Computing halls now fill single racks with liquid-cooled servers. Their cold plates need clean coolant at low pressure, which building water is not. Operators need a rack-mount liquid-to-liquid coolant distribution unit: it circulates water or 25% propylene glycol through one rack and hands the heat to facility water, and the two never mix.

The unit fits an EIA-310 19-inch rack, passes between posts 450 mm apart and rests on the rack's side ledges, 40 mm wide. At the rear it meets four hoses with ISO 2852 DN32 clamp ends (50.5 mm flange, 38 x 1.5 mm tube), two 230 V feeds on C19 cords and two RJ45 cables. It runs day and night in aisle air up to 35 °C.

Losing one pump or one feed must not stop the cooling. A pump must be exchangeable without draining the rack, and whatever takes in the mains must be exchangeable while the unit runs. A leak must raise an alarm and stay off the electronics.

We make 2,000 a year. We have machining, welding, sheet metal, coating, assembly and test shops, and regular suppliers of castings, mouldings, rubber, springs, electronics, pumps and fluid fittings.

| Target | Limit |
|---|---|
| Heat moved, facility water at 36 °C, rack supply at 40 °C | at least 130 kW |
| Rack flow on one pump | 160 l/min with 0.8 bar left for the rack |
| Facility side | 150 l/min, loss at most 1.5 bar, 10 bar working |
| Filtration for the cold plates | 50 µm |
| Loop contents to allow for | 45 l, warming by 25 K |
| Height | at most 5U |
| Depth behind post faces, fittings included | at most 1,050 mm |
| Projection in front of posts | at most 60 mm |
| Dry mass (service lift) | at most 90 kg |
| Mains input | at most 2,000 W |
| Leak drained clear of power parts | 1 l/min |
| Works cost | at most €6,000 |

**Design reasoning**

I start with the heat. At 160 l/min the glycol mix carries about 10.7 kW/K, so 130 kW warms it by 12 K, from 40 to 52 °C. Facility water at 150 l/min carries 10.5 kW/K and leaves at about 48 °C. That leaves only 4 K between the streams at either end, so the exchanger must run in counterflow and pass about 33 kW/K. This is the hardest number in the brief.

A gasketed plate exchanger could be opened for cleaning, but two 20 mm frame plates of 337 x 150 mm would add 16 kg. The unit comes to about 82 kg without them, and the limit is 90. I take a copper-brazed stainless pack of 140 plates, 337 x 220 x 150 mm, bought for 150 kW.

**Two pumps across 442 mm**

One pump must do the whole job, so there are two, and only one runs. Each is a canned in-line pump rated at 180 l/min and 3.2 bar. That is 3 l/s x 320 kPa = 960 W in the liquid, for 1,600 W of electricity.

Each pump needs a shut-off on its suction side and a check valve on its delivery side, so that it can come out with the loop full. That chain is 290 mm long. Laid lengthwise side by side, the pumps would need a 63.5 mm cross header at each end, or 417 mm of depth. I lay them across the case instead, 135 mm apart, between a return header along the right wall and a filter housing along the left. The headers' axes are 370.5 mm apart, and the chain just fits.

It fits because the valves are welded to their branches. A bought valve with two clamp ends would add a joint of 2 x 21.5 + 1.6 = 44.6 mm, and the two branches have only 17 mm of straight tube between them. So I make the valves, and the cost aim shapes them: one cast body serves both stop valves and the facility control valve, and ball valves, check valves and filter share one M54 x 1.5 mouth and O-ring. That gives 6,000 identical castings a year.

A rigid chain between two headers cannot release a pump. The check valve therefore ends in a spool on an M42 thread that backs off 5 mm. The pump's foot slots let it slide clear of both gasket beads, and it lifts out under the lid. The check poppet lifts 8 mm, which puts its washer 7.7 mm off the seat: π x 31 x 7.7 = 750 mm² of opening against 755 mm² in the bore, so the lift hardly throttles the flow.

**Height and expansion**

A 4U body would sell better. On the return side, though, I need 39 mm under the header for the drain hose and exchanger beams, 63.5 for the header, 26 for the risers and 80 for the expansion tank. That is 208.5 mm, so the body is 220 mm high, in 5U.

The tank is 80 mm square tube, 478 mm long, and holds 2.2 l. Coolant fills it until the vent runs, which leaves 1.49 l of air. From a 0.75 bar fill to the 2 bar relief valve, that air shrinks to 1.49 x 1.75/3.0 = 0.87 l and so takes up 0.62 l. The loop's 45 l grow by about 0.5 l. A bladder vessel would be smaller, but its membrane wears out. The relief valve holds the tank to 2 bar, but a facility hose on a rack port would put 10 bar on it. Walls of 3 mm would then see 330 MPa at the corners, past the yield of 316. So walls and ends are 6 mm, and the corners see about 76 MPa (1.0 x 74²/12 x 6/6²).

The secondary side sees at most the relief's 2 bar plus the pump's 4 bar at no flow. The facility side sees 10 bar, which gives 1.0 x 36.5/(2 x 1.5) = 12 MPa in a port tube. All the wetted pipework that we make is 316, with EPDM and PTFE seals; only the check valves' springs are 304. The control ball has a V port whose tip opens first, so that small flows spread over a wide angle. I estimate a Kv of 20, or (9/20)² = 0.2 bar at full flow.

**Keeping water off 48 volts**

Mains pumps would save the power supplies, but changing feeds would then need a transfer switch. Two hot-swap 2,000 W supplies on one 48 V backplane cover a lost feed with no switching. One pump draws 33 A, and each pump has its own fuse and isolator.

The controller and the supplies stand at the rear between two splash walls, and a hood covers the backplane ahead of them. Frame and rear panel are seam welded to the chassis, so the floor is a tray. A spout drains it through a bore that runs from 1.5 to 16.5 mm above the floor; the lowest power parts stand at 23.5 mm. A sensing rope round the floor gives the alarm.

Air enters by two honeycomb grilles in the front panel. About 200 W at a 15 K rise needs 11 l/s, and two 120 mm fans under the lid's rear vents share that.

**Making it**

At 2,000 a year, press tools for large sheets are hard to justify. The case is 1.5 mm steel, punched, folded and powder coated, with one bend radius throughout. Inner brackets are galvanised sheet. The ears are 2 mm; with their legs the body is 449 mm wide in a 450 mm opening, and the legs' ends are bevelled to lead past the posts. Handles run to 4,000 a year and are die-cast, with draft and cored pockets. Valve bodies are investment cast, then bored from one end. Ferrules, spools and valve ends are turned from hollow bar; headers are sawn tube with milled branch holes.

The exchanger, pumps, supplies, sensors, meters, actuator, screen, breaker, fans, clamps, port labels and 50 µm element are bought.

The chassis is welded and coated first. Pipework is welded on the bench, passivated and leak tested before any seal goes in. Ports, exchanger, return header and filter are lowered in, and the exchanger is drawn up to the filter in its cradles' slots. Splash walls, supply sleeves and backplane follow, then pumps and meters, with all their clamps closed before the pumps' nuts are tightened. Hood and control valve come next, then hoses and a pressure test, the controller, fans, fuse shelf and wiring, and last the ears, front panel, lid and supplies.

**Against the brief**

- Heat, 130 kW: to be tested. The exchanger is bought for 150 kW, but 33 kW/K on about 7 m² asks a lot of a glycol mix. The supplier must rate it at this duty before release.
- 160 l/min with 0.8 bar left: to be tested. I estimate 1 bar left at 180 l/min.
- Facility loss, 1.5 bar: to be tested.
- 10 bar: to be tested; the tube stress is low.
- 50 µm: met by the element.
- Expansion: not shown. The air takes up 0.62 l, or 0.55 when it warms by 25 K as well, against about 0.5. The mix's growth must be worked out exactly, and the tank enlarged if it needs more.
- Height: met by the body, 220 mm in 222, but missed once the free space above the lid's vents is counted.
- Width: to be tested. It is 449 mm between posts 450 mm apart, but powder coat and folding errors can use up that last millimetre, so the first cases must be gauged, and the chassis narrowed if they bind.
- Depth: met, 930 mm to the drain cocks and vent tails.
- Front projection: met, 47 mm at the handles.
- Side ledges: the floor laps each by (445 - 370)/2 = 37.5 mm; its sag is to be worked out.
- Rear connections: met, four DN32 clamp ends, two C20 inlets and two RJ45 jacks.
- Liquids kept apart: by the exchanger's plates; to be leak tested.
- Mass: not shown. The 82 kg rest on estimates for bought parts, 24 kg for the exchanger alone; their suppliers must confirm them, and the unit is to be weighed.
- Mains input: met by calculation. A pump's 1,600 W and 25 W of small loads make 1,800 W at 90% efficiency in the supplies, and 1,910 W at 85%.
- Leak of 1 l/min, and its alarm: to be tested. The spout's bore ends 7 mm below the power parts. The screen, the breaker and the fuse shelf, outside the splash walls, still need spray guards, and so does the controller, as its bay is open to the front above the hood.
- Running day and night in 35 °C air: to be tested.
- Cost: not costed, which must be done before release. The shared valve body and mouth, folded sheet and bought units serve it.
- One pump or feed lost: covered by the second of each; changeover to be tested.
- Pump changed with the loop full, supply changed while running: the layout allows both; to be tried.

Some weak spots stay open. Changing the filter stops the loop, drains it, as no valve parts the filter from the rack, and means taking off the front panel's nine screws. The buyer must be asked whether the cooling may stop for that; if not, a second filter with valves is needed. A pump change means drawing the unit forward on a lift, with enough hose behind it; whether the lift can carry the unit full is still to be asked. The lid's vents need free space above, which a unit in the next slot would take. Before release they must move to the rear panel, above the supplies, with smaller fans whose size and air path have to be worked out. The model doesn't have this change yet: its vents and fans are still in the lid. The ports slide in their flanges, so a pull on a hose reaches the clamp joints; each tube needs a stop, which isn't in the model yet. All four ports are alike, and a facility hose on a rack port would put 10 bar on the loop. The brief fixes the hoses' ends, so a key cannot prevent this. A label beside each port names its circuit, blue for the facility and orange for the rack, but a label can be overlooked. The tank is made for 10 bar; before release the loop's other parts must be checked for that pressure. There is no refill pump. Only the two facility ports wear foam, so water below the room's dew point would make the other pipes sweat. Its lowest temperature must be known, and foam added to suit.

design.py (build123d, millimetres) builds the pieces and their assembly, and ends with product, the parts list, where each made piece names the folder of its shop programs. Part 1 of 3:

FILE: design.py
"""Rack-mount liquid-to-liquid coolant distribution unit, 150 kW, with two pumps."""
from math import cos, radians, sin, sqrt, tan

from build123d import *


# Case
W, D, H = 445, 900, 220
T = 1.5                                    # sheet, and inside radius of its bends
COLLAR = 1.3                               # height of tapped collars
LIP, FRAME_DEPTH, REAR_DEPTH = 16, 26, 18  # flanges under the lid
INSIDE = W / 2 - T
MID = H / 2
LID_W, LID_EDGE, LID_FRONT = 442, 8.5, 17
LIP_SCREWS = [(s * (W / 2 - LID_EDGE), y) for s in (-1, 1) for y in (LID_FRONT, 300, 600, D - LID_EDGE)]
FRAME_SCREWS = [(s * 121, LID_FRONT) for s in (-1, 1)]
REAR_SCREWS = [(s * 100, D - LID_EDGE) for s in (-1, 1)]
LID_SCREWS = LIP_SCREWS + FRAME_SCREWS + REAR_SCREWS
CLEAR = {3: 3.4, 4: 4.5, 5: 5.5, 6: 6.6}
FLUSH_HEAD, FLUSH_HEIGHT, FLUSH_DEPTH = {3: 5.6, 4: 7.5}, {3: 1.1, 4: 1.4}, 1.1      # undercut countersunk screws, and their seats
STUD_HOLE, FOOT_HOLE, SPACER_HOLE, NUT_HOLE = 5, 7.1, 4.2, {4: 5.4, 5: 6.4, 6: 8.7}
FOOT, SPACER = 25, 8                       # clinched standoffs, M4 and M3; the power parts stand above the drain

# Ears: EIA-310 19 inch rack, 5U; the weight lies on the rack's own shelf rails
RACK_W, RACK_X, RACK_Z, RACK_HOLE = 482.6, 465.1, 146.05, 7.5
EAR_T, EAR_LEG, EAR_R = 2, 26, 3             # 449 over both legs, in an opening of 450
EAR_Y, EAR_ZS = 17, (-70, 0, 70)           # ear screws
EAR_LAND, EAR_BEVEL = 0.5, 30              # the leg's end leads it past the rack's post

# Front
SCREEN_X, SCREEN_W, SCREEN_H, BEZEL = -21, 203, 146, 6
SCREEN_CUT, SCREEN_DEPTH, GLASS_H, DISPLAY = (192, 138), 28, 98, (154, 86)
CLAMP_X, CLAMP_PITCH, CLAMP_L = 85, 80, 110                # screen clamps
PANEL_SCREWS = ([(s * 212, MID + z) for s in (-1, 1) for z in (-80, 80)]
                + [(SCREEN_X + s * 91.5, 206.5) for s in (-1, 1)] + [(x, 20.5) for x in (-170, 0, 170)])
WINDOW = (430, 146)                        # opening of the frame
HEX, HEX_PITCH, HEX_COUNT, GRILLE_X = 7, (7.4, 8.5), (8, 17), 161
BUTTON, BUTTON_HOLE, BUTTON_STROKE = (105, 135), 22.3, 2
BREAKER, BREAKER_CUT, THROW = (105, 64), (29, 26), 12
POLES = (-9.5, 9.5)
BREAKER_SCREWS = [(x, z) for x in POLES for z in (-21.5, 21.5)]
HANDLE_X, HANDLE_W, HANDLE_L, HANDLE_H, HANDLE_PITCH = 208, 26, 146, 45, 122
GRIP_L, GRIP_T, HANDLE_END, HANDLE_FLOOR, DRAFT = 97, 9, 20, 5, 2
HANDLE_SCREWS = [(s * HANDLE_X, MID + e * HANDLE_PITCH / 2) for s in (-1, 1) for e in (-1, 1)]

# Lid vents, and the 120 mm fans under them
VENT, VENT_PITCH, VENT_COUNT = 8, (10, 8.4), (10, 15)
FAN_XS, FAN_Y = (-82, 40), 723
FAN, FAN_T, FAN_PITCH, FAN_Z, FAN_HOLE = 120, 25, 105, 192, 114

# Screws in the sides: posts for the two headers, and a shelf on the right
POST_Y, POST_ZS, POST = 168, (22, 193), (24, 195, 4)
SHELF_YS, SHELF_SCREW_Z = (222, 328), 133
SHELF_Y, SHELF_L, SHELF_W, SHELF_Z, SHELF_LEG = sum(SHELF_YS) / 2, 160, 37, 150, 25      # clear of the lever below it
MODULE_YS, MODULE_X, MODULE_W, MODULE_PITCH = (-68, -46, -8, 36, 62), -20, 30, 18      # humidity sensor, fuse, terminal block, two pump fuses
SHELF_SCREWS = [(MODULE_X + s * MODULE_PITCH / 2, y) for y in MODULE_YS for s in (-1, 1)]

# Pipework in 316: ISO 2852 clamp joints DN32, tube 38 x 1.5
TUBE, BIG, WALL = 38, 63.5, 1.5
BORE = TUBE - 2 * WALL
FLANGE, RIM, TAPER, FERRULE, BEAD_D, BEAD, GAP = 50.5, 2.85, 20, 21.5, 43.5, 0.8, 1.6
BOSS_D, BOSS_L, BOSS_SEAT, G14, G14_PITCH = 20, 14, 29, 13.157, 1.337      # ISO 228 G1/4
REDUCER, PLATE = 35, 3
HEADER_X = INSIDE - POST[2] - BIG / 2
LOW, HIGH, RIGHT_X = 72, 150, 90
PUMP_YS, PUMP_L, PUMP_FEET, PAD = (125, 260), 140, (118, 96), (20, 112, 5)
HEADER_Y, FILTER_L, FILTER_BOSS_Y, BYPASS_YS, DRAIN_DROP = 80, 220, 200, (240, 340), 16
PACK, PACK_Y, STUB = (337, 220, 150), 470, 23.4
PACK_X, PACK_Z = (RIGHT_X - HEADER_X) / 2, (LOW + HIGH) / 2
PACK_STUDS, CRADLE_STUDS, CRADLE, CRADLE_STUD_Y, CRADLE_SLOT = 180, 120, (210, 28, 85), 18, 10
CRADLE_BOLT_Z, BEAM_XS, BEAM_H = 70, (-205, 193), 30      # each cradle runs out as a beam to the rack's rails
# The tank is filled until its vent runs, and keeps 1.49 l of air: that takes up 0.62 l before the relief valve lifts at 2 bar.
# Its walls and ends stand the 10 bar of a facility hose on a rack port.
TANK, TANK_WALL, TANK_X, TANK_YS, TANK_Z, RISER_YS, RISER_HOLE = 80, 6, 177, (400, 878), 170, (470, 630), 12
LEVEL_BOSS, TANK_BOSSES = (-18, -23), [(-18, -12), (18, -23), (0, 20)]      # at the front; at the rear: vent, fill, relief
PORT_L, PORT_BOSS_YS, PORT_PLATE, PORT_T, PORT_PITCH, PORT_HOLE = 186, (825, 860), 64, 4, 50, 52
PORT_PLAY, PORT_SCREW_HOLE = 0.3, 5      # each port slides in its flange, and the flange shifts on its screws
FOAM, FOAM_L = 64, 80

# Valves; z runs along the bore from the ball's centre
BALL_R, BALL_BORE, SLOT, SLOT_X = 24, 30, 6, 19.5
V_PORT, V_Z = ((4, 11), (-12, 3)), (-23, -12)      # the control ball's 60 degree port: place and radius of its wide end and its tip
SEAT_D, SEAT_BORE, SEAT_Z = 42, 31, (14, 22)
SEAT_PLAY, SEAT_STEP = 0.2, (17.7, 20)      # each seat floats on an O-ring, which presses it on the ball
BODY_D, THREAD, PITCH, CAVITY, GLAND_BORE = 62, 54, 1.5, 52.4, 56
THREAD_Z, MOUTH_Z, COLLAR_Z, FACE_Z, BODY_BACK, CHECK_BACK = (11, 22), 26, 30, 42, 30, 16
STEM, SQUARE, PAD_X, PAD_W, PAD_T, STEM_COLLAR = 12, 9, 50, 42, 8, (16, 4)      # ISO 5211 F03
PAD_SCREW = round(18 * sin(radians(45)), 2)
GLAND_T, LEVER_T, LEVER_L, LEVER_W, END_FLATS = 2, 6, 70, 16.9, 58
GLAND_SCREWS, THRUST_T = [(-15, 0), (15, 0)], 1      # they hold gland and stem with the actuator off
GUIDE_D, GUIDE_Z, GUIDE_HOLES, POPPET_R, POPPET_BACK, POPPET_STEM, LIFT = 51, (-6, -2), (16, 14, 6), 19, 12.5, 8, 8
CHECK_SEAT, WASHER, WASHER_Z, NOSE = (23.5, 17), (20, 2), 15.3, (12, 19.5)      # the washer is drawn as back pressure squeezes it
SPRING_D, SPRING_WIRE = 16, 0.8
# A spool screws into each check valve's end: it takes up the pump's length, and backs off by its travel to free the pump.
SPOOL_THREAD, SPOOL_THREAD_Z, SPOOL_Z, SPOOL_TRAVEL, SPOOL_FLATS = 42, (39.5, 45.5), (25, 58.5), 5, (35, 4)
SPOOL_GROOVE, SEAL_Z, NUT_Z = (17.4, 26, 28.8), 31, (34.5, 44.5)
ELEMENT, ELEMENT_COLLAR, CAP_HEX = 44, (52, 6, 11.3), (24, 10)
CAP_RING = (42, 3.5)      # on the element's collar; the cap squeezes it, and so holds the element on its shoulder
PRESS, LEAD_IN = 0.06, 0.6

# The pipework's chain of lengths
BRANCH = HEADER_X - (BODY_BACK + FACE_Z + PUMP_L + SPOOL_Z[1] + CHECK_BACK) / 2 - GAP
VALVE_X, CHECK_X = HEADER_X - BRANCH - BODY_BACK, BRANCH + CHECK_BACK - HEADER_X
PUMP_X = VALVE_X - FACE_Z - GAP - PUMP_L / 2
METER_Y, METER_L = PACK_Y + PACK[1] / 2 + STUB + GAP, FACE_Z + BODY_BACK + FERRULE
PORT_Y = METER_Y + METER_L + GAP
HEADER_L = PORT_Y - GAP - REDUCER - HEADER_Y
RISER = TANK_Z - TANK / 2 - LOW
UP, DOWN, LEFT, RIGHT, FRONT, BACK = (0, 0, 1), (0, 0, -1), (-1, 0, 0), (1, 0, 0), (0, -1, 0), (0, 1, 0)
# facility in, rack supply, facility out, rack return: x, z, and the way their sensors point
PORTS = [(RIGHT_X, LOW, LEFT), (RIGHT_X, HIGH, UP), (-HEADER_X, HIGH, UP), (HEADER_X, LOW, LEFT)]
PORT_LABEL, LABEL_ZS = (50, 12, 0.5), (33, 189, 189, 111)      # under the first port, and over the others

# Electrics
SUPPLY, SUPPLY_XS, SUPPLY_Z, PLAY = (73.5, 185, 40), (-105, -24), FOOT + T, 0.3      # CRPS
SLEEVE_L, SLEEVE_ROOF, SLEEVE_LIP, SLEEVE_SCREWS, DRIVER_HOLE, LATCH = 185, 42, 11, (30, 140), 10, (7.5, 10)
SLEEVE_Y, LATCH_Y = D + 1 - SLEEVE_L / 2, D - 17.5
SLEEVE_W, SLEEVE_H = SUPPLY[0] + 2 * (PLAY + T), SUPPLY[2] + 2 * (PLAY + T)
FLARE, FLARE_ANGLE, FLARE_INSET, KEY = 7, 15, 9, (3.5, 15)      # lips at the mouth; a tab at the far end stops a supply that is upside down
BOARD_T, BACKPLANE, SOCKET = 1.6, (160, 60), (68, 14, 14)
BACKPLANE_AT = (sum(SUPPLY_XS) / 2, D - SUPPLY[1] - BACKPLANE[1] / 2)
BACKPLANE_HOLES = [(-72, 6), (72, 6), (-20, -22), (72, -22)]
BACKPLANE_PLUGS = {"plus": (0, -16), "minus": (30, -16), "earth": (56, -20), "status": (-60, -18)}
HOOD, HOOD_Y, HOOD_SKIRT, HOOD_RIM = (166, 71, 70), 675.5, 27, 10      # over the backplane
WALL_XS, WALL_Y, WALL_L, WALL_LIP, WALL_HOLE_X, WALL_STUDS = (-146, 17), 797, 168, 20, 12, 110
WALL_SCREWS = (-75, -5, 5, 75)
DECK_XS, DECK_YS = (-166, 104), (659, 811)
DECK_SCREWS = [(WALL_XS[0] - WALL_HOLE_X, WALL_Y - 75), (WALL_XS[0] - WALL_HOLE_X, WALL_Y + 5), (WALL_XS[1] + WALL_HOLE_X, WALL_Y + 5)]
CONTROLLER, CONTROLLER_Z = (160, 110), 128
CONTROLLER_HOLES = [(x, y) for x in (-75, 75) for y in (-50, 0, 50)]
PLUG_ROWS = {47: ["flow 1", "flow 2", "P5", "air", "P1", "P2", "P3", "P4"],
             33: ["level", "leak", "button", "status", "T1", "T2", "T3", "T4"],
             -47: ["power", "fan 1", "fan 2", "valve", "pump 1", "pump 2", "screen", "link"]}
PLUGS = {name: (17 * (i - 3.5), y) for y, row in PLUG_ROWS.items() for i, name in enumerate(row)}
JACKS, JACK_CUT, JACK_PITCH = [(-90, 110), (-40, 110)], (18, 17), 28
SPOUT, SPOUT_BORE, SPOUT_X, SPOUT_Z, LEAK = 18, 15, 135, (-18, 4, 28), (0, 622)      # the tray's drain lies on its floor
COCKS, COCK_HOLE = [(s * HEADER_X, 26) for s in (1, -1)], 12.2
EARTHS = [(-5, 90), (-5, 130)]             # one stud points in; one out, for the rack's bonding lead
CABLE_BEND = 3.5                           # radius of stiff cores and hoses, in diameters

ON = (Align.CENTER, Align.CENTER, Align.MIN)
CUT = Mode.SUBTRACT


def at(origin, z=UP, x=None):
    return Location(Plane(origin, x_dir=x or (BACK if z[0] else RIGHT), z_dir=z))


def grid(dx, dy, x=0, y=0):
    return [(x + i * dx / 2, y + j * dy / 2) for i in (-1, 1) for j in (-1, 1)]


def strip(points, plane, t=T):
    """Section of bent sheet, from its middle line."""
    with BuildSketch(plane) as section:
        with BuildLine():
            FilletPolyline(*points, radius=1.5 * t)
        trace(line_width=t)
    return section.sketch


def half(points):
    """Half section of a turned piece, from (r, z)."""
    with BuildSketch(Plane.XZ) as section:
        Polygon(*points, align=None)
    return section.sketch


def holes(d, places, depth=T):
    with Locations(*places):
        Cylinder(d / 2, 2 * depth, mode=CUT)


def collars(thread, places):
    with Locations(*places):
        Cylinder((thread + T) / 2, COLLAR, align=ON)
    holes(thread, places)


def countersinks(thread, places, depth=T):
    with Locations(*places):
        CounterSinkHole(FLUSH_HEAD[thread] / 2 - FLUSH_DEPTH, FLUSH_HEAD[thread] / 2, depth, counter_sink_angle=90)


def ferrule(z, way=1):
    """Outline from the tube to the face of a clamp flange at z."""
    foot = RIM + (FLANGE - TUBE) / 2 * tan(radians(TAPER))
    return [(TUBE / 2, z - way * foot), (FLANGE / 2, z - way * RIM), (FLANGE / 2, z)]


def bead_groove(z, way=1):
    with Locations((0, 0, z + way * (1 - BEAD))):
        Torus(BEAD_D / 2, 1, mode=CUT)


# ---- Case

PUMP_STUDS = [p for y in PUMP_YS for p in grid(*PUMP_FEET, PUMP_X, y)]
PACK_FLOOR_STUDS = grid(CRADLE_STUDS, PACK[1] + 2 * CRADLE_STUD_Y, 0, PACK_Y)
WALL_FLOOR_STUDS = [(x - s * WALL_HOLE_X, WALL_Y + e * WALL_STUDS / 2) for x, s in zip(WALL_XS, (-1, 1)) for e in (-1, 1)]
HOOD_STUD_X = HOOD[0] / 2 + WALL_HOLE_X
HOOD_FLOOR_STUDS = [(BACKPLANE_AT[0] + s * HOOD_STUD_X, HOOD_Y) for s in (-1, 1)]
FLOOR_STUDS = PACK_FLOOR_STUDS + WALL_FLOOR_STUDS + HOOD_FLOOR_STUDS + [LEAK]
SLEEVE_FEET = [p for x in SUPPLY_XS for p in grid(*SLEEVE_SCREWS, x, SLEEVE_Y)]
BACKPLANE_FEET = [(BACKPLANE_AT[0] + x, BACKPLANE_AT[1] + y) for x, y in BACKPLANE_HOLES]
SIDE_SCREWS = [(s, POST_Y, z) for s in (-1, 1) for z in POST_ZS] + [(1, y, SHELF_SCREW_Z) for y in SHELF_YS]
EAR_SCREWS = [(s, EAR_Y, MID + z) for s in (-1, 1) for z in EAR_ZS]
GRILLE = [((i - (HEX_COUNT[0] - 1) / 2) * HEX_PITCH[0], (j - HEX_COUNT[1] / 2 + 0.25 + i % 2 / 2) * HEX_PITCH[1])
          for i in range(HEX_COUNT[0]) for j in range(HEX_COUNT[1])]
VENTS = [((i - (VENT_COUNT[0] - 1 - j % 2) / 2) * VENT_PITCH[0], (j - VENT_COUNT[1] // 2) * VENT_PITCH[1])
         for j in range(VENT_COUNT[1]) for i in range(VENT_COUNT[0] - j % 2)]
SUPPLY_CUT, SUPPLY_CUTS = (SLEEVE_W + 0.8, SLEEVE_H + 0.8), [(x, FOOT + SLEEVE_H / 2) for x in SUPPLY_XS]
TANK_HOLE, TANK_HOLES = 28, [(TANK_X - x, TANK_Z + z) for x, z in TANK_BOSSES]
SPOUT_CUT, SPOUT_R = SPOUT + 0.2, SPOUT / 2 - 0.1
SPOUT_TAIL = [(SPOUT_R - 0.5, SPOUT_Z[2]), (SPOUT_R, SPOUT_Z[2] - 3), (SPOUT_R, SPOUT_Z[1])]


def make_chassis():
    x, top = W / 2 - T / 2, H - 1.5 * T
    with BuildPart() as chassis:
        section = [(LIP - W / 2, top), (-x, top), (-x, T / 2), (x, T / 2), (x, top), (W / 2 - LIP, top)]
        extrude(strip(section, Plane.XZ.offset(-T)), D - T, dir=BACK)
        collars(3, [at((x, y, H - 2 * T), DOWN) for x, y in LIP_SCREWS])
        countersinks(4, [at((s * W / 2, y, z), (s, 0, 0)) for s, y, z in SIDE_SCREWS])
        holes(CLEAR[4], [at((s * W / 2, y, z), RIGHT) for s, y, z in EAR_SCREWS])
        holes(STUD_HOLE, PUMP_STUDS + FLOOR_STUDS)
        holes(FOOT_HOLE, SLEEVE_FEET + BACKPLANE_FEET)
    return chassis.part


def make_lid():
    with BuildPart() as lid:
        with BuildSketch():
            with Locations((0, (D + T) / 2)):
                Rectangle(LID_W, D - T)
            with Locations(*[(x, FAN_Y) for x in FAN_XS]), Locations(*VENTS):
                Circle(VENT / 2, mode=CUT)
        extrude(amount=T)
        countersinks(3, [(x, y, T) for x, y in LID_SCREWS])
    return lid.part


def pan(depth):
    """Four flanges that stand inside the chassis; the face lies on z = 0, y is the height."""
    x, low, top = INSIDE - T / 2, 1.5 * T, H - 1.5 * T
    ends = strip([(low, depth), (low, T / 2), (MID, T / 2)], Plane.YZ)
    extrude(ends, INSIDE - 2 * T, both=True)
    extrude(strip([(MID, T / 2), (top, T / 2), (top, depth)], Plane.YZ), W / 2 - LIP - 0.5, both=True)
    extrude(strip([(-x, depth), (-x, T / 2), (x, T / 2), (x, depth)], Plane.XZ.offset(-MID)), MID - 3 * T, both=True)


def make_front_frame():
    with BuildPart() as frame:
        pan(FRAME_DEPTH - T)
        with Locations((0, MID)):
            Box(*WINDOW, 2 * T, mode=CUT)
        holes(NUT_HOLE[5], [(-x, z) for x, z in PANEL_SCREWS])
        holes(NUT_HOLE[4], [at((s * INSIDE, z, y - T), RIGHT) for s, y, z in EAR_SCREWS])
        collars(3, [at((x, H - 2 * T, y - T), FRONT) for x, y in FRAME_SCREWS])
    return frame.part


def make_rear_panel():
    with BuildPart() as panel:
        pan(REAR_DEPTH)
        holes(PORT_HOLE, [(x, z) for x, z, _ in PORTS])
        holes(PORT_SCREW_HOLE, [p for x, z, _ in PORTS for p in grid(PORT_PITCH, PORT_PITCH, x, z)])
        holes(TANK_HOLE, TANK_HOLES)
        holes(COCK_HOLE, COCKS)
        holes(STUD_HOLE, EARTHS)
        with Locations((SPOUT_X, T)):
            Box(SPOUT_CUT, 2 * SPOUT_CUT, 2 * REAR_DEPTH, mode=CUT)
        with Locations(*SUPPLY_CUTS):
            Box(*SUPPLY_CUT, 2 * T, mode=CUT)
        with Locations(*JACKS):
            Box(*JACK_CUT, 2 * T, mode=CUT)
        collars(3, [(x + s * JACK_PITCH / 2, z, T) for x, z in JACKS for s in (-1, 1)])
        collars(3, [at((x, H - 2 * T, D - y), FRONT) for x, y in REAR_SCREWS])
    return panel.part


def make_spout():      # takes a hose of 18 bore
    with BuildPart() as spout:
        with BuildSketch(Plane.XY.offset(SPOUT_Z[0])):
            Rectangle(SPOUT, SPOUT)
        extrude(amount=SPOUT_Z[1] - SPOUT_Z[0])
        revolve(half([(0, SPOUT_Z[2]), *SPOUT_TAIL, (0, SPOUT_Z[1])]), Axis.Z)
        holes(SPOUT_BORE, [(0, 0)], SPOUT_Z[2])
    return spout.part


def make_front_panel():
    with BuildPart() as panel:
        with BuildSketch():
            with Locations((0, MID)):
                Rectangle(W, H)
            with Locations((-GRILLE_X, MID), (GRILLE_X, MID)), Locations(*GRILLE):
                RegularPolygon(HEX / 2, 6, major_radius=False, mode=CUT)
            with Locations((SCREEN_X, MID)):
                Rectangle(*SCREEN_CUT, mode=CUT)
            with Locations(BREAKER):
                Rectangle(*BREAKER_CUT, mode=CUT)
        extrude(amount=T)
        holes(BUTTON_HOLE, [BUTTON])
        holes(CLEAR[5], PANEL_SCREWS)
        holes(NUT_HOLE[6], HANDLE_SCREWS)
        countersinks(3, [(BREAKER[0] + x, BREAKER[1] + z, T) for x, z in BREAKER_SCREWS])
    return panel.part


def make_ear():
    reach = (RACK_W - W) / 2
    with BuildPart() as ear:
        extrude(strip([(reach, EAR_T / 2), (EAR_T / 2, EAR_T / 2), (EAR_T / 2, EAR_LEG)], Plane.XY, EAR_T), MID, both=True)
        fillet(ear.edges().filter_by(Axis.Y).group_by(Axis.X)[-1], EAR_R)
        bevel = EAR_T - EAR_LAND
        chamfer(ear.edges().filter_by(Axis.Z).group_by(Axis.Y)[-1].sort_by(Axis.X)[-1], bevel, bevel / tan(radians(EAR_BEVEL)),
                reference=ear.faces().sort_by(Axis.Y)[-1])
        holes(RACK_HOLE, [at(((RACK_X - W) / 2, 0, s * RACK_Z / 2), FRONT) for s in (-1, 1)], EAR_T)
        countersinks(4, [at((EAR_T, EAR_Y, z), RIGHT) for z in EAR_ZS], EAR_T)
    return ear.part


def make_handle_pocket():
    with BuildPart() as pocket:
        for z, wider in ((HANDLE_FLOOR, 0), (HANDLE_H + 1, 3)):
            with BuildSketch(Plane.XY.offset(z)):
                RectangleRounded(15 + wider, 16 + wider, 2.5 + wider / 2)
        loft()
        fillet(pocket.edges().group_by(Axis.Z)[0], 1)
        Cone(CLEAR[6] / 2, CLEAR[6] / 2 + 0.25, HANDLE_FLOOR, align=ON)
    return pocket.part

def make_handle_form():
    """The handle before it is opened for the fingers."""
    with BuildPart() as form:
        with BuildSketch():
            Rectangle(HANDLE_W, HANDLE_L)
        extrude(amount=HANDLE_H, taper=DRAFT)
        with BuildSketch(Plane.YZ):
            Polygon((GRIP_L / 2, HANDLE_H), (HANDLE_L / 2, HANDLE_END), (HANDLE_L / 2, HANDLE_H), align=None)
            mirror(about=Plane.YZ)
        extrude(amount=HANDLE_W, both=True, mode=CUT)
        fillet(form.edges().filter_by(lambda e: e.center().Z > 1), 1.5)
        with GridLocations(0, HANDLE_PITCH, 1, 2):
            add(make_handle_pocket(), mode=CUT)
    return form.part

def make_handle():
    with BuildPart() as handle:
        add(make_handle_form())
        with BuildSketch(Plane.YZ) as opening:
            Trapezoid(GRIP_L + 3, HANDLE_H - GRIP_T, 90 - 1.5 * DRAFT, align=(Align.CENTER, Align.MIN))
            fillet(opening.vertices().group_by(Axis.Y)[-1], 3)
        extrude(amount=HANDLE_W, both=True, mode=CUT)
        with BuildSketch(Plane.XY.offset(HANDLE_H - GRIP_T)):      # the grip is cored from behind
            RectangleRounded(16, GRIP_L - 9, 4)
        extrude(amount=GRIP_T - 3.5, taper=5, mode=CUT)
        fillet(handle.edges(Select.LAST).group_by(Axis.Z)[-1], 1)
    return handle.part


def make_screen_clamp():
    x = SCREEN_CUT[0] / 2 + 2 - CLAMP_X
    with BuildPart() as clamp:
        extrude(strip([(-8, T / 2), (x, T / 2), (x, T - SCREEN_DEPTH)], Plane.XZ), CLAMP_L / 2, both=True)
        holes(CLEAR[4], [(0, s * CLAMP_PITCH / 2) for s in (-1, 1)])
    return clamp.part


def make_shelf():
    with BuildPart() as shelf:
        extrude(strip([(-SHELF_W, -T / 2), (-T / 2, -T / 2), (-T / 2, -SHELF_LEG)], Plane.XZ), SHELF_L / 2, both=True)
        holes(NUT_HOLE[4], [at((0, y - SHELF_Y, SHELF_SCREW_Z - SHELF_Z), LEFT) for y in SHELF_YS])
        collars(4, [at((x, y, -T), DOWN) for x, y in SHELF_SCREWS])
    return shelf.part


def make_cradle():
    length, foot, height = CRADLE
    with BuildPart() as cradle:
        for x, run, top in ((BEAM_XS[0], BEAM_XS[1] - BEAM_XS[0], BEAM_H), (PACK_X - length / 2, length, height)):
            extrude(strip([(foot, PLATE / 2), (PLATE / 2, PLATE / 2), (PLATE / 2, top)], Plane.YZ.offset(x), PLATE), run, dir=RIGHT)
        with BuildSketch(), Locations(*[(s * CRADLE_STUDS / 2, CRADLE_STUD_Y) for s in (-1, 1)]):
            SlotOverall(CRADLE_SLOT, CLEAR[6], rotation=90)
        extrude(amount=PLATE, mode=CUT)
        holes(CLEAR[6], [at((PACK_X + s * PACK_STUDS / 2, 0, CRADLE_BOLT_Z - T), BACK) for s in (-1, 1)], PLATE)
    return cradle.part


def make_front_cradle():
    return make_cradle().mirror(Plane.XZ)


def make_splash_wall():
    top = FAN_Z - 2 * T
    with BuildPart() as wall:
        section = [(-WALL_LIP, T / 2), (T / 2, T / 2), (T / 2, top - T / 2), (WALL_LIP, top - T / 2)]
        extrude(strip(section, Plane.XZ), WALL_L / 2, both=True)
        holes(CLEAR[6], [(-WALL_HOLE_X, s * WALL_STUDS / 2) for s in (-1, 1)])
        collars(4, [at((WALL_HOLE_X, y, top - T), DOWN) for y in WALL_SCREWS])
        holes(SPACER_HOLE, [at((0, x, CONTROLLER_Z - T + y), RIGHT) for x, y in CONTROLLER_HOLES])
    return wall.part


def make_hood():      # air and cables pass under its front skirt; the rim keeps drips off its rear edge
    x, y, top = HOOD[0] / 2 - T / 2, HOOD[1] / 2 - T / 2, HOOD[2] - T / 2
    foot = HOOD[0] / 2 + WALL_LIP
    with BuildPart() as hood:
        extrude(strip([(-foot, T / 2), (-x, T / 2), (-x, top), (x, top), (x, T / 2), (foot, T / 2)], Plane.XZ), HOOD[1] / 2 - 2 * T, both=True)
        extrude(strip([(-y, HOOD[2] - HOOD_SKIRT), (-y, top), (y, top), (y, HOOD[2] - T + HOOD_RIM)], Plane.YZ), HOOD[0] / 2 - 2 * T, both=True)
        holes(CLEAR[6], [(s * HOOD_STUD_X, 0) for s in (-1, 1)])
    return hood.part


def make_fan_deck():
    with BuildPart() as deck:
        with Locations((sum(DECK_XS) / 2, sum(DECK_YS) / 2)):
            Box(DECK_XS[1] - DECK_XS[0], DECK_YS[1] - DECK_YS[0], T, align=ON)
        holes(FAN_HOLE, [(x, FAN_Y) for x in FAN_XS])
        holes(CLEAR[4], DECK_SCREWS)
        collars(4, [at((*p, 0), DOWN) for x in FAN_XS for p in grid(FAN_PITCH, FAN_PITCH, x, FAN_Y)])
    return deck.part


def make_supply_sleeve():      # CRPS bay
    x, top = SUPPLY[0] / 2 + PLAY + T / 2, SUPPLY[2] + 2 * PLAY + T / 2
    with BuildPart() as sleeve:
        section = [(SLEEVE_ROOF - x - T / 2, top), (-x, top), (-x, -T / 2), (x, -T / 2), (x, top), (x + T / 2 - SLEEVE_LIP, top)]
        extrude(strip(section, Plane.XZ), SLEEVE_L / 2, both=True)
        y, middle, tab = SLEEVE_L / 2, (top - T / 2) / 2, SLEEVE_ROOF - FLARE_INSET
        roof = FLARE_INSET + tab / 2 - SLEEVE_W / 2
        lip = [(y, 0), (y + T, 0), (y + T + FLARE * cos(radians(FLARE_ANGLE)), FLARE * sin(radians(FLARE_ANGLE)))]
        for origin, way, width in (((0, 0, -T / 2), 180, SLEEVE_W - 2 * FLARE_INSET), ((roof, 0, top), 0, tab),
                                   ((-x, 0, middle), -90, SLEEVE_H - 2 * FLARE_INSET), ((x, 0, middle), 90, SLEEVE_H - 2 * FLARE_INSET)):
            extrude(strip(lip, Plane(Location(origin, (0, way, 0)) * Plane.YZ.location)), width / 2, both=True)
        end = T / 2 - y - KEY[0]
        extrude(strip([(-y, top), (end, top), (end, top + T / 2 - KEY[1])], Plane.YZ.offset(roof)), tab / 2, both=True)
        countersinks(4, grid(*SLEEVE_SCREWS))
        holes(DRIVER_HOLE, [(*p, top) for p in grid(*SLEEVE_SCREWS)[:2]])
        with Locations((x, LATCH_Y - SLEEVE_Y, SUPPLY[2] / 2)):
            Box(2 * T, *LATCH, mode=CUT)
    return sleeve.part


def make_pump_pad():
    with BuildPart() as pad:
        Box(*PAD, align=ON)
        holes(CLEAR[5], [(0, s * PUMP_FEET[1] / 2) for s in (-1, 1)], PAD[2])
    return pad.part


def board(size, places, d):
    with BuildPart() as card:
        Box(*size, BOARD_T, align=ON)
        holes(d, places, BOARD_T)
    return card.part


def make_controller():
    return board(CONTROLLER, CONTROLLER_HOLES, 3.2)


def make_backplane():
    return board(BACKPLANE, BACKPLANE_HOLES, 4.3)


# ---- Pipework

FERRULE_OUT = [(TUBE / 2, 0), *ferrule(FERRULE)]
REDUCER_OUT = [(BIG / 2, 0), (BIG / 2, 6), (TUBE / 2 + 5, 18), (TUBE / 2, 20), *ferrule(REDUCER)]
SOCKET_Z = 15
REDUCER_IN = [(BIG / 2 - WALL, 0), (BIG / 2 - WALL, 1), (ELEMENT / 2, 7), (ELEMENT / 2, SOCKET_Z), (BORE / 2, SOCKET_Z), (BORE / 2, REDUCER)]


def tube(d, length, wall=WALL):
    Cylinder(d / 2, length, align=ON)
    Cylinder(d / 2 - wall, length, align=ON, mode=CUT)


def make_ferrule():
    with BuildPart() as piece:
        revolve(half([*FERRULE_OUT, (BORE / 2, FERRULE), (BORE / 2, 0)]), Axis.Z)
        bead_groove(FERRULE)
    return piece.part


def make_reducer():
    with BuildPart() as piece:
        revolve(half(REDUCER_OUT + REDUCER_IN[::-1]), Axis.Z)
        bead_groove(REDUCER)
    return piece.part


def make_boss():
    with BuildPart() as boss:
        Cylinder(BOSS_D / 2 - 0.05, BOSS_L, align=ON)
        holes(G14, [(0, 0)], BOSS_L)
    return boss.part


def make_port_tube():
    with BuildPart() as piece:
        tube(TUBE, PORT_L)
        holes(BOSS_D, [at((TUBE / 2, 0, y - PORT_Y - FERRULE), RIGHT) for y in PORT_BOSS_YS], TUBE / 2)
    return piece.part


def make_port_flange():
    with BuildPart() as flange:
        with BuildSketch():
            RectangleRounded(PORT_PLATE, PORT_PLATE, 5)
        extrude(amount=PORT_T)
        holes(TUBE + PORT_PLAY, [(0, 0)], PORT_T)
        holes(4, grid(PORT_PITCH, PORT_PITCH), PORT_T)
    return flange.part


def make_port_label():
    with BuildPart() as label:
        Box(*PORT_LABEL, align=ON)
    return label.part


# Holes on top of the headers and under them: diameter, place along the case, and side
RETURN_HOLES = [*[(RISER_HOLE, y, 1) for y in RISER_YS], (BOSS_D, BYPASS_YS[1], 1)]
FILTER_HOLES = [(BOSS_D, FILTER_BOSS_Y, -1), (BOSS_D, BYPASS_YS[0], -1), (BOSS_D, FILTER_BOSS_Y, 1)]


def header(length, small):
    """Holes for the two branches along x, and smaller ones along y."""
    with BuildPart() as piece:
        tube(BIG, length)
        holes(BORE, [at((BIG / 2, 0, y - HEADER_Y), RIGHT) for y in PUMP_YS], BIG / 2)
        for d, y, side in small:
            holes(d, [at((0, side * BIG / 2, y - HEADER_Y), BACK)], BIG / 2)
    return piece.part


def make_return_header():
    return header(HEADER_L, RETURN_HOLES)


def make_filter_housing():
    return header(FILTER_L, FILTER_HOLES)


def saddle(length):
    with BuildPart() as piece:
        tube(TUBE, length)
        Cylinder(BIG / 2, BIG, rotation=(90, 0, 0), mode=CUT)
    return piece.part


def make_branch():
    return saddle(BRANCH)


def make_riser():
    return saddle(RISER)


def make_header_end():
    with BuildPart() as end:
        Cylinder(BIG / 2, PLATE, align=ON)
        holes(BOSS_D, [(0, -DRAIN_DROP)], PLATE)
    return end.part


def make_post():
    with BuildPart() as post:
        Box(*POST, align=ON)
        holes(4, [(0, z - sum(POST_ZS) / 2) for z in POST_ZS], POST[2])
    return post.part


def make_tank():
    with BuildPart() as tank:
        with BuildSketch():
            RectangleRounded(TANK, TANK, 2 * TANK_WALL)
            offset(amount=-TANK_WALL, mode=CUT)
        extrude(amount=TANK_YS[1] - TANK_YS[0])
        holes(2 * RISER_HOLE, [at((HEADER_X - TANK_X, TANK / 2, y - TANK_YS[0]), BACK) for y in RISER_YS], TANK_WALL)
    return tank.part


def tank_end(bosses):
    with BuildPart() as end:
        with BuildSketch():
            RectangleRounded(TANK, TANK, 2 * TANK_WALL)
        extrude(amount=TANK_WALL)
        holes(BOSS_D, bosses, TANK_WALL)
    return end.part


def make_tank_front():
    return tank_end([LEVEL_BOSS])


def make_tank_back():
    return tank_end(TANK_BOSSES)


def make_pipe_foam():
    with BuildPart() as foam:
        tube(FOAM, FOAM_L, (FOAM - TUBE) / 2)
    return foam.part


# ---- Valves and filter. All share one mouth: M54 x 1.5, with an O-ring behind the plug's collar.

MOUTH = [(GLAND_BORE / 2 + LEAD_IN, MOUTH_Z), (GLAND_BORE / 2, MOUTH_Z - 1), (GLAND_BORE / 2, THREAD_Z[1]),
         (THREAD / 2, THREAD_Z[1]), (THREAD / 2, THREAD_Z[0]), (CAVITY / 2, THREAD_Z[0])]
PLUG = [(THREAD / 2 - 1, SEAT_Z[0]), (THREAD / 2, SEAT_Z[0] + 1), (THREAD / 2, THREAD_Z[1]), (THREAD / 2 - 1, THREAD_Z[1]),
        (THREAD / 2 - 1, MOUTH_Z), (BODY_D / 2, MOUTH_Z), (BODY_D / 2, COLLAR_Z)]
POCKET = [(SEAT_D / 2 + 0.5, SEAT_Z[0]), (SEAT_D / 2, SEAT_Z[0] + 1), (SEAT_D / 2, SEAT_Z[1]), (SEAT_BORE / 2, SEAT_Z[1])]
BODY_OUT = [(BODY_D / 2, MOUTH_Z), (BODY_D / 2, -19), (TUBE / 2, -26.5), (TUBE / 2, -BODY_BACK)]
BODY_IN = [*MOUTH, (CAVITY / 2, -SEAT_Z[0]), *[(r, -z) for r, z in POCKET], (SEAT_BORE / 2, -BODY_BACK)]
CHECK_OUT = [(BODY_D / 2, MOUTH_Z), (BODY_D / 2, -6), (TUBE / 2, -13.5), (TUBE / 2, -CHECK_BACK)]
CHECK_IN = [*MOUTH, (CAVITY / 2, 0), (GUIDE_D / 2, -1), (GUIDE_D / 2, GUIDE_Z[0]), (GUIDE_D / 2 - 2, GUIDE_Z[0]), (BORE / 2, -12), (BORE / 2, -CHECK_BACK)]
END_OUT = [*PLUG, (TUBE / 2, COLLAR_Z), *ferrule(FACE_Z)]
END_IN = [*POCKET, (SEAT_BORE / 2, FACE_Z)]
SPOOL_R, SPOOL_MINOR, SPOOL_STOP = TUBE / 2 - 0.05, SPOOL_THREAD / 2 - 0.8, SPOOL_Z[0] - SPOOL_TRAVEL
CHECK_END_IN = [(CHECK_SEAT[0], SEAT_Z[0]), CHECK_SEAT, (SEAT_BORE / 2, CHECK_SEAT[1]), (SEAT_BORE / 2, SPOOL_STOP),
                (TUBE / 2, SPOOL_STOP), (TUBE / 2, SEAL_Z), (SPOOL_MINOR, SEAL_Z + 2)]
SPOOL_NUT = [(SPOOL_MINOR, NUT_Z[0]), (SPOOL_THREAD / 2, NUT_Z[0]), (SPOOL_THREAD / 2, NUT_Z[1])]
SPOOL_OUT = [(SPOOL_R - 0.3, SPOOL_Z[0]), (SPOOL_R, SPOOL_Z[0] + 0.3), (SPOOL_R, SPOOL_GROOVE[1]), SPOOL_GROOVE[:2], SPOOL_GROOVE[::2], (SPOOL_R, SPOOL_GROOVE[2]),
             (SPOOL_R, SPOOL_THREAD_Z[0]), (SPOOL_THREAD / 2 - 1, SPOOL_THREAD_Z[0]), (SPOOL_THREAD / 2, SPOOL_THREAD_Z[0] + 1),
             (SPOOL_THREAD / 2, SPOOL_THREAD_Z[1]), (TUBE / 2, SPOOL_THREAD_Z[1]), *ferrule(SPOOL_Z[1])]
SPOOL_FLATS_Z = SPOOL_OUT[-3][1] - SPOOL_FLATS[1]
SEAT_R, SEAT_BACK = SEAT_D / 2 - SEAT_PLAY, SEAT_Z[1] - SEAT_PLAY
SEAT_OUT = [(SEAT_R, SEAT_Z[0]), (SEAT_R, SEAT_STEP[1]), SEAT_STEP, (SEAT_STEP[0], SEAT_BACK)]
WELD_END = [(BIG / 2 - 2 * WALL, 0), (CAVITY / 2, 5)]      # thinned to twice the tube's wall
CAP_IN = [(ELEMENT / 2, SEAT_Z[0]), (ELEMENT / 2, SEAT_Z[1]), (0, SEAT_Z[1])]
STEM_TOP, STEM_GROOVE = PAD_X + GLAND_T + LEVER_T - 0.2, (4.4, 36, 38.8)
STEM_R, THRUST_Z = STEM / 2 - 0.03, PAD_X - THRUST_T - 0.2
STEM_OUT = [(STEM_R - 0.5, SLOT_X + 0.5), (STEM_R, SLOT_X + 1), (STEM_R, STEM_GROOVE[1]), (STEM_GROOVE[0], STEM_GROOVE[1]),
            (STEM_GROOVE[0], STEM_GROOVE[2]), (STEM_R, STEM_GROOVE[2]), (STEM_R, PAD_X - STEM_COLLAR[1]),
            (STEM_COLLAR[0] / 2 - 0.2, PAD_X - STEM_COLLAR[1]), (STEM_COLLAR[0] / 2 - 0.2, THRUST_Z), (STEM_R, THRUST_Z), (STEM_R, STEM_TOP)]
TONGUE, TONGUE_TOP, STEM_TAP, STEM_DRILL = SLOT - 0.08, BALL_R + 1, 9, 12.5
HUB_R, HUB_Z = 6.5, POPPET_BACK - LIFT
GUIDE_OUT = [(HUB_R, HUB_Z), (HUB_R, GUIDE_Z[1]), ((GUIDE_D + PRESS) / 2, GUIDE_Z[1]),
             ((GUIDE_D + PRESS) / 2, GUIDE_Z[0] + 0.6), (GUIDE_D / 2 - 0.6, GUIDE_Z[0])]
POPPET_R_STEM, POPPET_END = POPPET_STEM / 2 - 0.04, -12
POPPET_OUT = [(POPPET_R_STEM - 0.5, POPPET_END), (POPPET_R_STEM, POPPET_END + 0.5), (POPPET_R_STEM, POPPET_BACK), (POPPET_R, POPPET_BACK),
              (POPPET_R, WASHER_Z), (WASHER[0] / 2, WASHER_Z), (WASHER[0] / 2, WASHER_Z + WASHER[1]), (NOSE[0], WASHER_Z + WASHER[1]),
              (NOSE[0], NOSE[1] - 1.5), (NOSE[0] - 1.5, NOSE[1])]
BALL_END = 18
BALL_RIM = sqrt(BALL_R ** 2 - BALL_END ** 2)


def make_valve_blank():
    """The outside of the ball valve's body."""
    with BuildPart() as blank:
        revolve(half([(0, MOUTH_Z), *BODY_OUT, (0, -BODY_BACK)]), Axis.Z)
        fillet(blank.edges().filter_by(GeomType.CIRCLE).sort_by(Axis.Z)[1], 1.5)
        with BuildSketch(Plane.YZ):
            Circle(STEM - 1)
        extrude(amount=PAD_X - PAD_T)
        fillet(blank.edges(Select.LAST).filter_by(GeomType.BSPLINE), 1.5)
        with BuildSketch(Plane.YZ.offset(PAD_X - PAD_T)):
            RectangleRounded(PAD_W, PAD_W, 4)
        extrude(amount=PAD_T)
        fillet(blank.edges().filter_by(GeomType.CIRCLE).filter_by(lambda e: e.radius == STEM - 1), 1.5)
    return blank.part


def make_valve_body():
    with BuildPart() as body:
        add(make_valve_blank())
        revolve(half([(0, MOUTH_Z), *BODY_IN, (0, -BODY_BACK)]), Axis.Z, mode=CUT)
        with Locations(Plane.YZ.offset(PAD_X)):
            CounterBoreHole(STEM / 2, STEM_COLLAR[0] / 2, STEM_COLLAR[1], PAD_X)
            with GridLocations(2 * PAD_SCREW, 2 * PAD_SCREW, 2, 2):
                Hole(2.5, PAD_T)
        holes(4, [at((PAD_X, y, z), RIGHT) for z, y in GLAND_SCREWS], PAD_T)
        with Locations(Plane.YZ.offset(PAD_X - STEM_COLLAR[1])):
            CounterSinkHole(STEM / 2, STEM / 2 + LEAD_IN, 1, counter_sink_angle=90)
    return body.part


def make_valve_end():
    with BuildPart() as end:
        revolve(half(END_OUT + END_IN[::-1]), Axis.Z)
        Box(END_FLATS, BODY_D, 2 * FACE_Z, mode=Mode.INTERSECT)
        bead_groove(FACE_Z)
    return end.part


def make_check_end():
    with BuildPart() as end:
        revolve(half([*PLUG[:-1], (BODY_D / 2, NUT_Z[1]), *(CHECK_END_IN + SPOOL_NUT)[::-1]]), Axis.Z)
        Box(END_FLATS, BODY_D, 2 * NUT_Z[1], mode=Mode.INTERSECT)
    return end.part


def make_spool():
    with BuildPart() as spool:
        revolve(half([*SPOOL_OUT, (SEAT_BORE / 2, SPOOL_Z[1]), (SEAT_BORE / 2, SPOOL_Z[0])]), Axis.Z)
        with BuildSketch(Plane.XY.offset(SPOOL_FLATS_Z)):
            Rectangle(FLANGE, FLANGE)
            Rectangle(SPOOL_FLATS[0], FLANGE, mode=CUT)
        extrude(amount=SPOOL_FLATS[1], mode=CUT)
        bead_groove(SPOOL_Z[1])
    return spool.part


def ball(low, bore_from):
    """A slotted ball between two flats, bored from the upper one."""
    Sphere(BALL_R)
    with Locations((0, 0, low)):
        Box(BODY_D, BODY_D, BALL_END - low, align=ON, mode=Mode.INTERSECT)
    with Locations((0, 0, bore_from)):
        Cylinder(BALL_BORE / 2, 2 * BALL_R, align=ON, mode=CUT)
    with Locations((SLOT_X, 0, 0)):
        Box(BALL_R, 2 * BALL_R, SLOT, align=(Align.MIN, Align.CENTER, Align.CENTER), mode=CUT)


def make_ball():
    with BuildPart() as piece:
        ball(-BALL_END, -BALL_END)
    return piece.part

def make_control_ball():
    """The tip of its V opens first, so small flows are spread over a wide angle."""
    (wide_y, wide), (tip_y, tip) = V_PORT
    lean = (wide - tip) / (wide_y - tip_y)
    flank = [(r * sqrt(1 - lean ** 2), y - r * lean) for y, r in V_PORT]
    with BuildPart() as piece:
        ball(*V_Z)
        with BuildSketch():
            Polygon(*flank[::-1], *[(-x, y) for x, y in flank], align=None)
            for y, r in V_PORT:
                with Locations((0, y)):
                    Circle(r)
        extrude(amount=-BALL_R, mode=CUT)
    return piece.part


def make_seat():
    with BuildPart() as seat:
        revolve(half([*SEAT_OUT, (SEAT_BORE / 2, SEAT_BACK), (SEAT_BORE / 2, SEAT_Z[0])]), Axis.Z)
        Sphere(BALL_R, mode=CUT)
    return seat.part

def make_stem():
    with BuildPart() as stem:
        revolve(half([(0, STEM_OUT[0][1]), *STEM_OUT, (0, STEM_TOP)]), Axis.Z)
        with BuildSketch():
            Rectangle(STEM, STEM)
            Rectangle(TONGUE, STEM, mode=CUT)
        extrude(amount=TONGUE_TOP, mode=CUT)
        with BuildSketch(Plane.XY.offset(PAD_X + GLAND_T)):
            Circle(STEM)
            Rectangle(SQUARE - 0.1, SQUARE - 0.1, mode=CUT)
        extrude(amount=LEVER_T, mode=CUT)
        holes(5, [(0, 0, STEM_TOP)], STEM_TAP)
        holes(4.2, [(0, 0, STEM_TOP)], STEM_DRILL)
    return stem.part


def make_gland():
    with BuildPart() as gland:
        with BuildSketch():
            RectangleRounded(PAD_W, PAD_W, 4)
        extrude(amount=GLAND_T)
        holes(STEM + 0.5, [(0, 0)], GLAND_T)
        holes(CLEAR[5], grid(2 * PAD_SCREW, 2 * PAD_SCREW), GLAND_T)
        countersinks(4, [(*p, GLAND_T) for p in GLAND_SCREWS], GLAND_T)
    return gland.part


def make_lever():
    """Its flanks stop on the heads of two screws in the gland."""
    with BuildPart() as lever:
        with BuildSketch():
            with Locations(((LEVER_L - LEVER_W / 2) / 2, 0)):
                SlotOverall(LEVER_L + LEVER_W / 2, LEVER_W)
            Circle(11)
            Rectangle(SQUARE + 0.1, SQUARE + 0.1, mode=CUT)
        extrude(amount=LEVER_T)
    return lever.part


def make_check_body():
    with BuildPart() as body:
        revolve(half(CHECK_OUT + CHECK_IN[::-1]), Axis.Z)
    return body.part


def make_guide():
    with BuildPart() as guide:
        revolve(half([(POPPET_STEM / 2, HUB_Z), *GUIDE_OUT, (POPPET_STEM / 2, GUIDE_Z[0])]), Axis.Z)
        with PolarLocations(GUIDE_HOLES[0], GUIDE_HOLES[2]):
            Hole(GUIDE_HOLES[1] / 2)
    return guide.part


def make_poppet():
    with BuildPart() as poppet:
        revolve(half([(0, POPPET_END), *POPPET_OUT, (0, NOSE[1])]), Axis.Z)
    return poppet.part


def make_poppet_washer():
    with BuildPart() as washer:
        tube(2 * POPPET_R, WASHER[1], POPPET_R - WASHER[0] / 2)
    return washer.part


def make_spring():
    with BuildPart() as spring:
        tube(SPRING_D, POPPET_BACK - GUIDE_Z[1], SPRING_WIRE)
    return spring.part


def make_filter_neck():
    with BuildPart() as neck:
        revolve(half([(BIG / 2, 0), (BIG / 2, MOUTH_Z), *MOUTH, *WELD_END[::-1]]), Axis.Z)
    return neck.part


def make_filter_cap():
    with BuildPart() as cap:
        revolve(half([*PLUG, (0, COLLAR_Z), *CAP_IN[::-1]]), Axis.Z)
        with BuildSketch(Plane.XY.offset(COLLAR_Z)):
            RegularPolygon(CAP_HEX[0] / 2, 6, major_radius=False)
        extrude(amount=CAP_HEX[1])
    return cap.part


# ---- Bought units on the front

def make_screen():
    with BuildPart() as screen:
        with BuildSketch():
            RectangleRounded(SCREEN_W, SCREEN_H, 5)
        extrude(amount=BEZEL)
        fillet(screen.edges().group_by(Axis.Z)[-1], 1.5)
        with Locations((0, 0, BEZEL - 1)):
            Box(SCREEN_W - 4, GLASS_H, 1, align=ON, mode=CUT)
        with BuildSketch():
            RectangleRounded(SCREEN_W - 3, SCREEN_H - 3, 3.5)
        extrude(amount=2, mode=CUT)
        with Locations((0, 0, -SCREEN_DEPTH)):
            Box(SCREEN_CUT[0] - 1, SCREEN_CUT[1] - 1, SCREEN_DEPTH + 2, align=ON)
        holes(4, [(*p, -SCREEN_DEPTH) for p in grid(2 * CLAMP_X, CLAMP_PITCH)], 9)
    return screen.part


def make_screen_glass():
    with BuildPart() as glass:
        Box(SCREEN_W - 4, GLASS_H, 1, align=ON)
        Box(*DISPLAY, 2, mode=CUT)
    return glass.part


def make_screen_gasket():      # foam, squeezed from 3 to 2
    with BuildPart() as gasket:
        with BuildSketch():
            RectangleRounded(SCREEN_W - 3, SCREEN_H - 3, 3.5)
            Rectangle(*SCREEN_CUT, mode=CUT)
        extrude(amount=1.5, both=True)
    return gasket.part


def make_display():
    with BuildPart() as display:
        Box(*DISPLAY, 1, align=ON)
    return display.part


def make_button():
    with BuildPart() as button:
        revolve(half([(0, -30), (9, -30), (9, -14), (11, -14), (11, 0), (15, 0), (15, 6), (13.5, 8), (12.6, 8),
                      (12.6, 5 - BUTTON_STROKE), (5.1, 5 - BUTTON_STROKE), (5.1, -4), (7.1, -4), (7.1, -6 - BUTTON_STROKE), (0, -6 - BUTTON_STROKE)]), Axis.Z)
    return button.part


def make_button_cap():
    with BuildPart() as cap:
        revolve(half([(0, -6), (7, -6), (7, -4), (5, -4), (5, 5), (12.5, 5), (12.5, 14), (0, 14)]), Axis.Z)
        fillet(cap.edges().sort_by(Axis.Z)[-1], 1.5)
    return cap.part


BREAKER_PIVOT = -6


def make_breaker():
    with BuildPart() as breaker:
        with Locations((0, 0, -T - 45)):
            Box(38, 51, 45, align=ON)
        with Locations((0, 0, -T)):
            Box(BREAKER_CUT[0] - 0.6, BREAKER_CUT[1] - 0.6, T + 1, align=ON)
        holes(3, [(*p, -T) for p in BREAKER_SCREWS], 6)
        with Locations(*[(x, 0, BREAKER_PIVOT) for x in POLES]):
            Cylinder(6.1, 7.2, rotation=(0, 90, 0), mode=CUT)
            for angle in (-THROW, 0, THROW):
                Box(7.2, 7, 12, rotation=(angle, 0, 0), align=ON, mode=CUT)
        with Locations(*[(x, y, -T - 55) for x in POLES for y in (-17, 17)]):
            Cylinder(2.5, 10, align=ON)
    return breaker.part


def make_breaker_handle():
    with BuildPart() as handle:
        with Locations(*[(x, 0) for x in POLES]):
            Cylinder(6, 7, rotation=(0, 90, 0))
            Box(7, 7, 20, align=ON)
        with BuildSketch(Plane.YZ), Locations((0, 22)):
            RectangleRounded(9, 9, 2)
        extrude(amount=13.5, both=True)
    return handle.part


# ---- Bought units inside and at the rear

def make_exchanger():
    ends = (-HEADER_X - PACK_X, RIGHT_X - PACK_X)
    rows = (LOW - PACK_Z, HIGH - PACK_Z)
    galleries = [[(ends[0], rows[0]), (ends[1], rows[1])], [(ends[1], rows[0]), (ends[0], rows[1])]]
    face = PACK[1] / 2
    with BuildPart() as pack:
        with BuildSketch(Plane.XZ):
            RectangleRounded(PACK[0], PACK[2], 20)
        extrude(amount=face, both=True)
        for k in range(8):
            with BuildSketch(Plane.XZ.offset(24 * (k - 3.5))):
                RectangleRounded(PACK[0] - 12, PACK[2] - 12, 14)
                with Locations(*galleries[k % 2]):
                    Circle(BORE / 2 + 4, mode=CUT)
            extrude(amount=9, both=True, mode=CUT)
        holes(BORE, [at((x, 0, z), BACK) for x, z in sum(galleries, [])], face - 8)
        for (x, z), s in zip(sum(galleries, []), (-1, 1, 1, 1)):
            with Locations(at((x, s * face, z), (0, s, 0))):
                add(make_stub())
                Cylinder(BORE / 2, 20, mode=CUT)
        with Locations(*[at((x, y, CRADLE_BOLT_Z - PACK_Z), (0, y, 0)) for x, y in grid(PACK_STUDS, PACK[1])]):
            Cylinder(3, 13, align=ON)
    return pack.part


def make_stub():
    with BuildPart() as stub:
        revolve(half([(TUBE / 2, 0), *ferrule(STUB), (BORE / 2, STUB), (BORE / 2, 0)]), Axis.Z)
        bead_groove(STUB)
    return stub.part


def in_line(length, outside, inside=()):
    """A body with a clamp flange at each end."""
    z = length / 2
    revolve(half([*ferrule(-z, -1)[::-1], *outside, *ferrule(z), (BORE / 2, z), *inside, (BORE / 2, -z)]), Axis.Z)
    bead_groove(z)
    bead_groove(-z, -1)


PUMP_FOOT_Z, PUMP_FOOT_T, PUMP_TOP = T + PAD[2], 4, 76


def make_pump():
    """The coolant runs along z round the canned motor; x is up."""
    with BuildPart() as pump:
        in_line(PUMP_L, [(TUBE / 2, -56), (58, -48), (58, 48), (TUBE / 2, 56)], [(BORE / 2, 52), (53, 44), (53, -44), (BORE / 2, -52)])
        revolve(half([(0, 36), (30, 36), (43, 28), (43, -24), (6.05, -24), (6.05, -6), (8.05, -6), (8.05, -1.9), (0, -1.9)]), Axis.Z)
        with PolarLocations(48, 3):
            Box(14, 4, 40)
        with BuildSketch(Plane.YZ.offset(PUMP_FOOT_Z - LOW)):
            RectangleRounded(PAD[1], PUMP_FEET[0] + PAD[0], 5)
            with Locations(*grid(*PUMP_FEET[::-1])):
                SlotOverall(11, CLEAR[6], rotation=90, mode=CUT)
        extrude(amount=PUMP_FOOT_T)
        with Locations((-59, 0, 0)):
            Box(10, 40, 80)
        with Locations((PUMP_TOP - 11, 0, 0)):
            Box(22, 44, 70)
    return pump.part


def make_impeller():
    with BuildPart() as impeller:
        revolve(half([(0, -2), (8, -2), (8, -5.9), (6, -5.9), (6, -26), (42, -26), (42, -29), (6, -29), (6, -38), (0, -38)]), Axis.Z)
        with BuildSketch(Plane.XY.offset(-29)), PolarLocations(27, 6):
            Rectangle(28, 2, rotation=40)
        extrude(amount=-13)
    return impeller.part


def make_flow_meter():
    with BuildPart() as meter:
        in_line(METER_L, [(TUBE / 2, -30), (26, -27), (26, 27), (TUBE / 2, 30)])
        with Locations((32, 0, 0)):
            Box(24, 30, 44)
    return meter.part


ACTUATOR = (60, 60, 45)


def make_actuator():
    with BuildPart() as actuator:
        with BuildSketch():
            RectangleRounded(*ACTUATOR[:2], 8)
        extrude(amount=ACTUATOR[2])
        revolve(half([(0, 0), (9.05, 0), (9.05, 8), (11.05, 8), (11.05, 14), (0, 14)]), Axis.Z, mode=CUT)
        with BuildSketch(Plane.XY.offset(8)):
            Circle(14.5)
            with Locations((-2, -2)):
                Rectangle(20, 20, align=Align.MIN, mode=Mode.INTERSECT)
        extrude(amount=6, mode=CUT)
        holes(CLEAR[5], grid(2 * PAD_SCREW, 2 * PAD_SCREW), ACTUATOR[2])
    return actuator.part


def make_actuator_shaft():
    with BuildPart() as shaft:
        revolve(half([(0, 0.2), (9, 0.2), (9, 8.05), (11, 8.05), (11, 13.95), (0, 13.95)]), Axis.Z)
        with Locations((10, 0, 11)):
            Box(8, 4, 5)
        Box(SQUARE, SQUARE, 14, mode=CUT)
    return shaft.part

ELEMENT_END, ELEMENT_RING = -FILTER_L - SOCKET_Z, (41, 1.78, 3.5)      # along the neck; the O-ring and its place from that end
